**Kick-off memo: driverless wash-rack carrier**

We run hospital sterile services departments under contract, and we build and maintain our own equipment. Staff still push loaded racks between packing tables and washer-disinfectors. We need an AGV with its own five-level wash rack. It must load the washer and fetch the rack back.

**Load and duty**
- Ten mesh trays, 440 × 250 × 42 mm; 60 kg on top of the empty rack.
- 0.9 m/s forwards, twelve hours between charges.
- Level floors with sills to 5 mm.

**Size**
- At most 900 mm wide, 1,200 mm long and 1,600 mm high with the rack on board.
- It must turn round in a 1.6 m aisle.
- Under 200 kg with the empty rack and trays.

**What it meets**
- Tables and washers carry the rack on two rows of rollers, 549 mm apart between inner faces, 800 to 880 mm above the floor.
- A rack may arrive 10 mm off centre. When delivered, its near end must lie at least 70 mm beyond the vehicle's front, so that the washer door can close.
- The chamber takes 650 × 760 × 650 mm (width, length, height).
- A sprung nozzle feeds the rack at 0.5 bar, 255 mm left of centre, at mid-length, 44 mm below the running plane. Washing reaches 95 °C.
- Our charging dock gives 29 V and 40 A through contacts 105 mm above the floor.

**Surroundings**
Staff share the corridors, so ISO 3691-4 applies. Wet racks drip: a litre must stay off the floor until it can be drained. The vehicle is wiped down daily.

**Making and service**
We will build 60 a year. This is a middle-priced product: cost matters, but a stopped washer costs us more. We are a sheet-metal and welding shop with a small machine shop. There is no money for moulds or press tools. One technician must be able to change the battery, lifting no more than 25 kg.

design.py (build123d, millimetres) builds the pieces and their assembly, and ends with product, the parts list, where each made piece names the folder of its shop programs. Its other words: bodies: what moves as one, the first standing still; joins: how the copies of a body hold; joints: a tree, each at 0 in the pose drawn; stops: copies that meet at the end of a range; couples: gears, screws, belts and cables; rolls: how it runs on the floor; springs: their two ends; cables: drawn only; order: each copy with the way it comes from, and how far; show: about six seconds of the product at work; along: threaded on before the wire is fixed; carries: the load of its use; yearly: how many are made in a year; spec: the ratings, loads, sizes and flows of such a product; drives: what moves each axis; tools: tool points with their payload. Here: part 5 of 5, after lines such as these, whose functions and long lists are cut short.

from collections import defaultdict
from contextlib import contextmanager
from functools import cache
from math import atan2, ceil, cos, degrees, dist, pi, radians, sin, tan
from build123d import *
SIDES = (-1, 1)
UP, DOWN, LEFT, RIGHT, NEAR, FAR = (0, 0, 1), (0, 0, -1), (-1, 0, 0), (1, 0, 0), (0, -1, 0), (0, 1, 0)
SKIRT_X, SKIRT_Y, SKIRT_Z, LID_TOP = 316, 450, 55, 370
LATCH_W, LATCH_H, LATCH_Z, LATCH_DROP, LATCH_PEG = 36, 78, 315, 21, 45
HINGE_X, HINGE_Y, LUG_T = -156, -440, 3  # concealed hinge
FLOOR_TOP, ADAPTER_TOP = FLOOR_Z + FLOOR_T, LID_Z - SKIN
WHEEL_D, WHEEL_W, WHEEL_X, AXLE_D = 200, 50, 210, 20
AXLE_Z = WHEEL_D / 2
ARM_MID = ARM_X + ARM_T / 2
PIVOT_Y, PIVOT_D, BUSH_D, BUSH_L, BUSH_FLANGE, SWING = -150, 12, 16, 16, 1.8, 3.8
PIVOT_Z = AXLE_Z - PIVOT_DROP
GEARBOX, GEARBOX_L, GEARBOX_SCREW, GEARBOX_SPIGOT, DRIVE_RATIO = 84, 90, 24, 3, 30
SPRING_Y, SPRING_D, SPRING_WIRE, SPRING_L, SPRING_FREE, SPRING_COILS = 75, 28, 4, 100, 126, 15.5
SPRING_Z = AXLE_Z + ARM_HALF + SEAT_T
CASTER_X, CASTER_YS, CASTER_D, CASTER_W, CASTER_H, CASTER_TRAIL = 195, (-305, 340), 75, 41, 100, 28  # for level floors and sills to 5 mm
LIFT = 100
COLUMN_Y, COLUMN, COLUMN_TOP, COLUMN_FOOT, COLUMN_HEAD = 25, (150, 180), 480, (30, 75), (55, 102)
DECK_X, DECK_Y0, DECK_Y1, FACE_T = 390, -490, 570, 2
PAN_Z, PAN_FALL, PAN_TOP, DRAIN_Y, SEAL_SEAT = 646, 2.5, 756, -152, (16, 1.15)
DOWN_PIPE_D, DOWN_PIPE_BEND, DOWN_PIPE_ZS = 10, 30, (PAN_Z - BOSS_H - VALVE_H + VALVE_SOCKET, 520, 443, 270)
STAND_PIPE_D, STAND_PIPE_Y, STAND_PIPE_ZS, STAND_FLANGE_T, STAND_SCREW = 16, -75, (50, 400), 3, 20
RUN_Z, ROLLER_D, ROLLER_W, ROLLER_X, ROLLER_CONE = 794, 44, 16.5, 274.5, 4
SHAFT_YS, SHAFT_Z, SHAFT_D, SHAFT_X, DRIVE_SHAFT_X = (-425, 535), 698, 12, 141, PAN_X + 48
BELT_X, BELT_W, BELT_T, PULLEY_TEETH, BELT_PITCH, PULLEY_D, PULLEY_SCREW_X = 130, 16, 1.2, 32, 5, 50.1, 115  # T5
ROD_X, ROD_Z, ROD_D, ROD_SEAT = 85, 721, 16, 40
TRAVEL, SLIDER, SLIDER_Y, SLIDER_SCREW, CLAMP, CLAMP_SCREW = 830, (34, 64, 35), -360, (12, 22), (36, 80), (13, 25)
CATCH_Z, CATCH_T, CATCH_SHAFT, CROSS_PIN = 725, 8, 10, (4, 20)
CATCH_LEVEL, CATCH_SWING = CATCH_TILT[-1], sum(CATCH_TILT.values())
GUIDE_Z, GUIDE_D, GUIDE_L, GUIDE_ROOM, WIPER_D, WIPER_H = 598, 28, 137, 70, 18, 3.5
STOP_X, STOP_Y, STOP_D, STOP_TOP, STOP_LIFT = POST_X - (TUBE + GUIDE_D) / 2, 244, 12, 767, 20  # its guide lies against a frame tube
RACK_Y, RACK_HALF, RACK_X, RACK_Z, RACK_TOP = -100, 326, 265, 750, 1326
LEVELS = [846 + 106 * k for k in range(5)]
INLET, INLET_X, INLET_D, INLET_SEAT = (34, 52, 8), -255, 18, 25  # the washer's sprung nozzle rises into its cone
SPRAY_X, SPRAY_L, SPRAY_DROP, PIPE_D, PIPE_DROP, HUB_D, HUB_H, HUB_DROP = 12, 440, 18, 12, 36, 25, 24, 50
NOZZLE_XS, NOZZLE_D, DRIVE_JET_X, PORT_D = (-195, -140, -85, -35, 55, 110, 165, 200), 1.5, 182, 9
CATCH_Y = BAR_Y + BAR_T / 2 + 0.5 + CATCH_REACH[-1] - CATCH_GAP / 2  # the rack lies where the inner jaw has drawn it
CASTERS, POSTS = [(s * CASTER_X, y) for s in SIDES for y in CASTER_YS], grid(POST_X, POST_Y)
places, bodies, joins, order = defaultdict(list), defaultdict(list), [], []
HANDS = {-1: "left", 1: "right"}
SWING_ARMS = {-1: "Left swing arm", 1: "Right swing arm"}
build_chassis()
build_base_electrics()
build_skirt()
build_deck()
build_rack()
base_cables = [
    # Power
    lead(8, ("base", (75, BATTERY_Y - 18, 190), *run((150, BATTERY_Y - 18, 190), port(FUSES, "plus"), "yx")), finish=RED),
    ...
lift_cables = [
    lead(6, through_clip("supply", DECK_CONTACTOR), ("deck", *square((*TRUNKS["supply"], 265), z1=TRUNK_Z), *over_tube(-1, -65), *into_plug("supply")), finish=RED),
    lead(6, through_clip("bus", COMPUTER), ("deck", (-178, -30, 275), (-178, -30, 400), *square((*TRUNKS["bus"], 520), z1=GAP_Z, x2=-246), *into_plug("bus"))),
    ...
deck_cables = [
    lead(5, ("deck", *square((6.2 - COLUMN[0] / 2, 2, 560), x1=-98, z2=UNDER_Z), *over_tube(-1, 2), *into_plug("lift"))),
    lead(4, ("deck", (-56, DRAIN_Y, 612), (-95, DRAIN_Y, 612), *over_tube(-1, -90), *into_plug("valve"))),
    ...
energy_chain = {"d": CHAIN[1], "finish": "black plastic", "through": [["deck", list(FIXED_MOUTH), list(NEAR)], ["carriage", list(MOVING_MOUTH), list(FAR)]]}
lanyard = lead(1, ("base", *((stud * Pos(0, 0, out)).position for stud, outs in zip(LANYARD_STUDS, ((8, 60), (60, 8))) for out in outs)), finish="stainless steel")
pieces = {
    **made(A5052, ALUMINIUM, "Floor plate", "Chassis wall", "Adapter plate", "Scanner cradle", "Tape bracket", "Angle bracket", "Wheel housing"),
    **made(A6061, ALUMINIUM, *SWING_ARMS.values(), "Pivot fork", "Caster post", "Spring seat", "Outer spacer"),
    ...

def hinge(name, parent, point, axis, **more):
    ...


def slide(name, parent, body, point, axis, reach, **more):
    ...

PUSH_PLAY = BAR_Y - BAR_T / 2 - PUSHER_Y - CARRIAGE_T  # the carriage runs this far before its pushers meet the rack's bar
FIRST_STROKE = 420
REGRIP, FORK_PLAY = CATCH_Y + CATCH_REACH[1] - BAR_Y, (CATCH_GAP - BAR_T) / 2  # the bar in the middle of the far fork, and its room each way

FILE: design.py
joints = [
    *[hinge(f"{HANDS[s]} arm", "base", (s * ARM_MID, PIVOT_Y, PIVOT_Z), RIGHT, range=[-SWING, SWING], holds_by="load") for s in SIDES],
    *[hinge(f"{HANDS[s]} wheel", f"{HANDS[s]} arm", (s * WHEEL_X, 0, AXLE_Z), RIGHT) for s in SIDES],
    *[hinge(f"caster {k}", "base", (x, y, CASTER_H - 10), UP) for k, (x, y) in enumerate(CASTERS, 1)],
    *[hinge(f"caster wheel {k}", f"caster {k}", (x, y + CASTER_TRAIL, CASTER_D / 2), RIGHT) for k, (x, y) in enumerate(CASTERS, 1)],
    hinge("door", "base", (HINGE_X, HINGE_Y, FLOOR_TOP), DOWN, range=[0, 90], after={"latch": 90}),
    hinge("latch", "door", (0, -SKIRT_Y, LATCH_Z), FAR, range=[0, 90], holds_by=["Latch lever-1", "Latch housing-1"]),
    slide("lift", "base", "deck", (0, COLUMN_Y, COLUMN_TOP), UP, [0, LIFT]),
    *[hinge(f"roller {k}", "deck", place.position, RIGHT) for k, place in enumerate(places["Support roller"], 1)],
    *[hinge(name, "deck", (0, y, SHAFT_Z), RIGHT) for name, y in zip(("idler shaft", "drive shaft"), SHAFT_YS)],
    slide("rack stop", "deck", "stop", (STOP_X, STOP_Y, GUIDE_Z + GUIDE_ROOM), DOWN, [0, STOP_LIFT]),
    slide("transfer", "deck", "carriage", (0, SLIDER_Y, ROD_Z), FAR, [0, TRAVEL], after={"rack stop": STOP_LIFT}),
    hinge("catch", "carriage", (0, CATCH_Y, CATCH_Z), RIGHT, range=[0, CATCH_SWING]),
    # The rack runs on the deck's rollers. It is listed on the carriage because a fork of the catch moves it; with the catch level it stays behind
    slide("rack", "carriage", "rack", (0, RACK_Y, RUN_Z), FAR, [-PUSH_PLAY, 1130], comes_out=True, after={"rack stop": STOP_LIFT, "transfer": 20, "catch": CATCH_LEVEL}, holds_by=["Rack bar-1", "Catch lever-1"]),
    *[hinge(f"spray arm {k}", "rack", (SPRAY_X, RACK_Y, z - SPRAY_DROP), UP) for k, z in enumerate(LEVELS[1:], 1)],
]
PAYLOAD = 60  # kg on top of the empty rack, shared by the two roller rails: ten loaded trays, and a fifth to spare
PULLEY_TURN = 360 / (PULLEY_TEETH * BELT_PITCH)  # degrees of the shafts for each millimetre of belt

product = {
    "name": "Wash-rack transport AGV for hospital sterile services",
    "yearly": 60,
    "pieces": pieces,
    "bodies": dict(bodies),
    "joins": joins,
    "joints": joints,
    "drives": [
        *[{"joint": f"{HANDS[s]} wheel", "by": [f"Wheel gearmotor-{k}", f"Wheel gear output-{k}"], "rated": 17, "peak": 30, "speed": 3000 * 6 / DRIVE_RATIO, "brake": True} for k, s in enumerate(SIDES, 1)],
        {"joint": "lift", "by": ["Lift column-1", "Lift ram-1"], "rated": 2000, "peak": 2500, "speed": 15, "brake": True},
        {"joint": "transfer", "by": ["Transfer gearmotor-1", "Transfer gear output-1"], "rated": 150, "peak": 280, "speed": 100, "brake": True},
        {"joint": "catch", "by": ["Catch gearmotor-1", "Catch gear output-1"], "rated": 5, "peak": 8, "speed": 60, "brake": True},
        {"joint": "rack stop", "by": ["Stop actuator-1", "Stop actuator rod-1"], "rated": 50, "peak": 70, "speed": 30, "brake": True},
    ],
    "couples": [
        {"follows": "drive shaft", "drive": "transfer", "ratio": -PULLEY_TURN, "between": ["Belt pulley-3", "Belt clamp-1"], "belt": "Timing belt-1"},
        {"follows": "idler shaft", "drive": "drive shaft", "between": ["Belt pulley-1", "Belt pulley-3"], "belt": "Timing belt-1"},
    ],
    "stops": [{"joint": f"{HANDS[s]} arm", "at": e * SWING, "between": [f"{SWING_ARMS[s]}-1", f"Swing buffer-{2 * k - (e < 0)}"]} for k, s in enumerate(SIDES, 1) for e in SIDES],
    "springs": [
        *[{"copy": f"Suspension spring-{k}", "from": [f"{HANDS[s]} arm", [s * ARM_MID, SPRING_Y, SPRING_Z]], "to": ["base", [s * ARM_MID, SPRING_Y, SPRING_Z + SPRING_L]]} for k, s in enumerate(SIDES, 1)],
    ],
    "rolls": {"along": list(FAR), "wheels": [["left wheel", "Drive wheel-1"], ["right wheel", "Drive wheel-2"], *[[f"caster wheel {k}", f"Caster wheel-{k}"] for k in range(1, 5)]]},
    "tools": [{"on": f"Roller rail-{k}", "at": [s * (ROLLER_X + ROLLER_W / 2), RACK_Y, RUN_Z], "payload_kg": PAYLOAD / 2} for k, s in enumerate(SIDES, 1)],
    "carries": [{"on": [f"Shelf frame-{k}" for k in range(1, len(LEVELS) + 1)], "newtons": 500}],  # ten trays of 5 kg
    # Rails
    #   25.6 V, 50 A: battery pack -> main fuse -> drive contactor, pole 1 -> drive controller (2 x 20 A peak), and back by the fuse block's minus bar; 10 mm2
    #   25.6 V, 10 A: deck fuse -> drive contactor, pole 2 -> deck contactor -> the deck board's motors and coils; 1.5 mm2, in a hanging loop for the lift;
    #     the deck contactor closes last, and charges the board's 660 uF through its resistor first (6 A, 3 ms)
    #   25.6 V, 7.5 A: controls fuse -> main relay -> fuse block's switched bar -> safety controller (and both safety scanners, lamps and sounder), converter,
    #     and past the contactors the deck board's logic, encoders and sensors, which so keep their counts through a stop; 1 mm2
    #   25.6 V, 3 A: buttons fuse -> main relay's terminals -> panel; On sets the main relay, Off resets it, and the vehicle then draws nothing; 0.75 mm2
    #   12 V, 5 A: converter -> computer, and from it the display, tape sensor and rear scanner
    #   29 V, 40 A: charging contacts -> charge relay -> 60 A charge fuse -> battery pack; 10 mm2 each
    #   the charger feeds the charge relay's coil through the pilot contact, so the bare contacts are dead everywhere else, and a flat
    #     or switched-off vehicle charges; the relay's signal contact tells the safety controller
    # Drivers and inputs
    #   wheel motors, brakes and encoders: drive controller, one hybrid cable each; CAN to the computer
    #   the Brake button, while held, feeds the wheel brakes from the buttons fuse, past the contactor: a stopped vehicle can be pushed
    #   safety scanner (transfer end) and low scanner (panel end): safety controller, and Ethernet to the computer
    #   the safety controller reads both wheel encoders: it picks the scanners' fields by speed, the short docking field on the computer's
    #     request only at a creep, and holds travel toward the panel end, and the deck's corners in a turn on the spot, to 0.3 m/s
    #   three signal lamps and the sounder: outputs of the safety controller; they warn 2 s before each start, and in reverse, turns, docking and transfer
    #   lift, transfer, catch and rack stop motors: a bridge each on the deck board (5.8 A, 5.8 A, 1.4 A, 0.5 A); encoders, the rack stop's two
    #     switches and the transfer's brake share their motor's cable; the vehicle travels only with the rack stop reported up
    #   the board holds the transfer to 70 N, by its duty at the encoder's speed, while the carriage runs empty and in the last 80 mm at each end
    #   the catch's encoder gives the lever's absolute angle, as a pulse width on each of its two channels
    #   drain valve, transfer brake: low-side switches on the deck board
    #   end switches, rack, level and docking sensors, RFID reader, side scanners: inputs of the deck board; CAN to the computer
    #   five stop buttons (yellow two-channel loop), safety pad, key switch and reset -> operator panel -> safety controller, which drops
    #     both contactors, each by an output of its own, and the drive controller's safe torque off; the spring brakes then close
    #   each contactor's coil cable brings its mirror contact back: a welded contact blocks the reset
    "cables": [*base_cables, *lift_cables, *deck_cables, energy_chain, lanyard],
    "order": order,
    "show": [
        {"move": {"roll": 500}, "seconds": 1.4},
        {"move": {"lift": 70}, "seconds": 0.9},
        {"move": {"rack stop": STOP_LIFT}, "seconds": 0.7},
        {"move": {"transfer": PUSH_PLAY, "rack": -PUSH_PLAY}, "seconds": 0.2},
        {"move": {"transfer": FIRST_STROKE}, "seconds": 1.4},
        {"move": {"catch": CATCH_LEVEL}, "seconds": 0.4},
        {"move": {"transfer": FIRST_STROKE - PUSH_PLAY - REGRIP, "rack": REGRIP}, "seconds": 0.8},
        {"move": {"catch": CATCH_SWING}, "seconds": 0.4},
        {"move": {"transfer": FIRST_STROKE - PUSH_PLAY - REGRIP + FORK_PLAY, "rack": REGRIP - FORK_PLAY}, "seconds": 0.1},
        {"move": {"transfer": 270}, "seconds": 0.6},
    ],
    "spec": {
        "grams": 170000, "size": [2 * DECK_X, 1088, RACK_TOP], "volts": 25.6, "watts": 150, "run_hours": 12,
        "flows": [
            {"of": "water", "bar": 0, "in": [0, DRAIN_Y, PAN_Z - 4], "out": [0, STAND_PIPE_Y, DOWN_PIPE_ZS[-1] + 2], "bore": 6},
            {"of": "water", "bar": 0.5, "in": [INLET_X, RACK_Y, RACK_Z + 5], "out": [SPRAY_X + NOZZLE_XS[-1], RACK_Y, LEVELS[-1] - SPRAY_DROP], "bore": 2},
        ],
    },
}
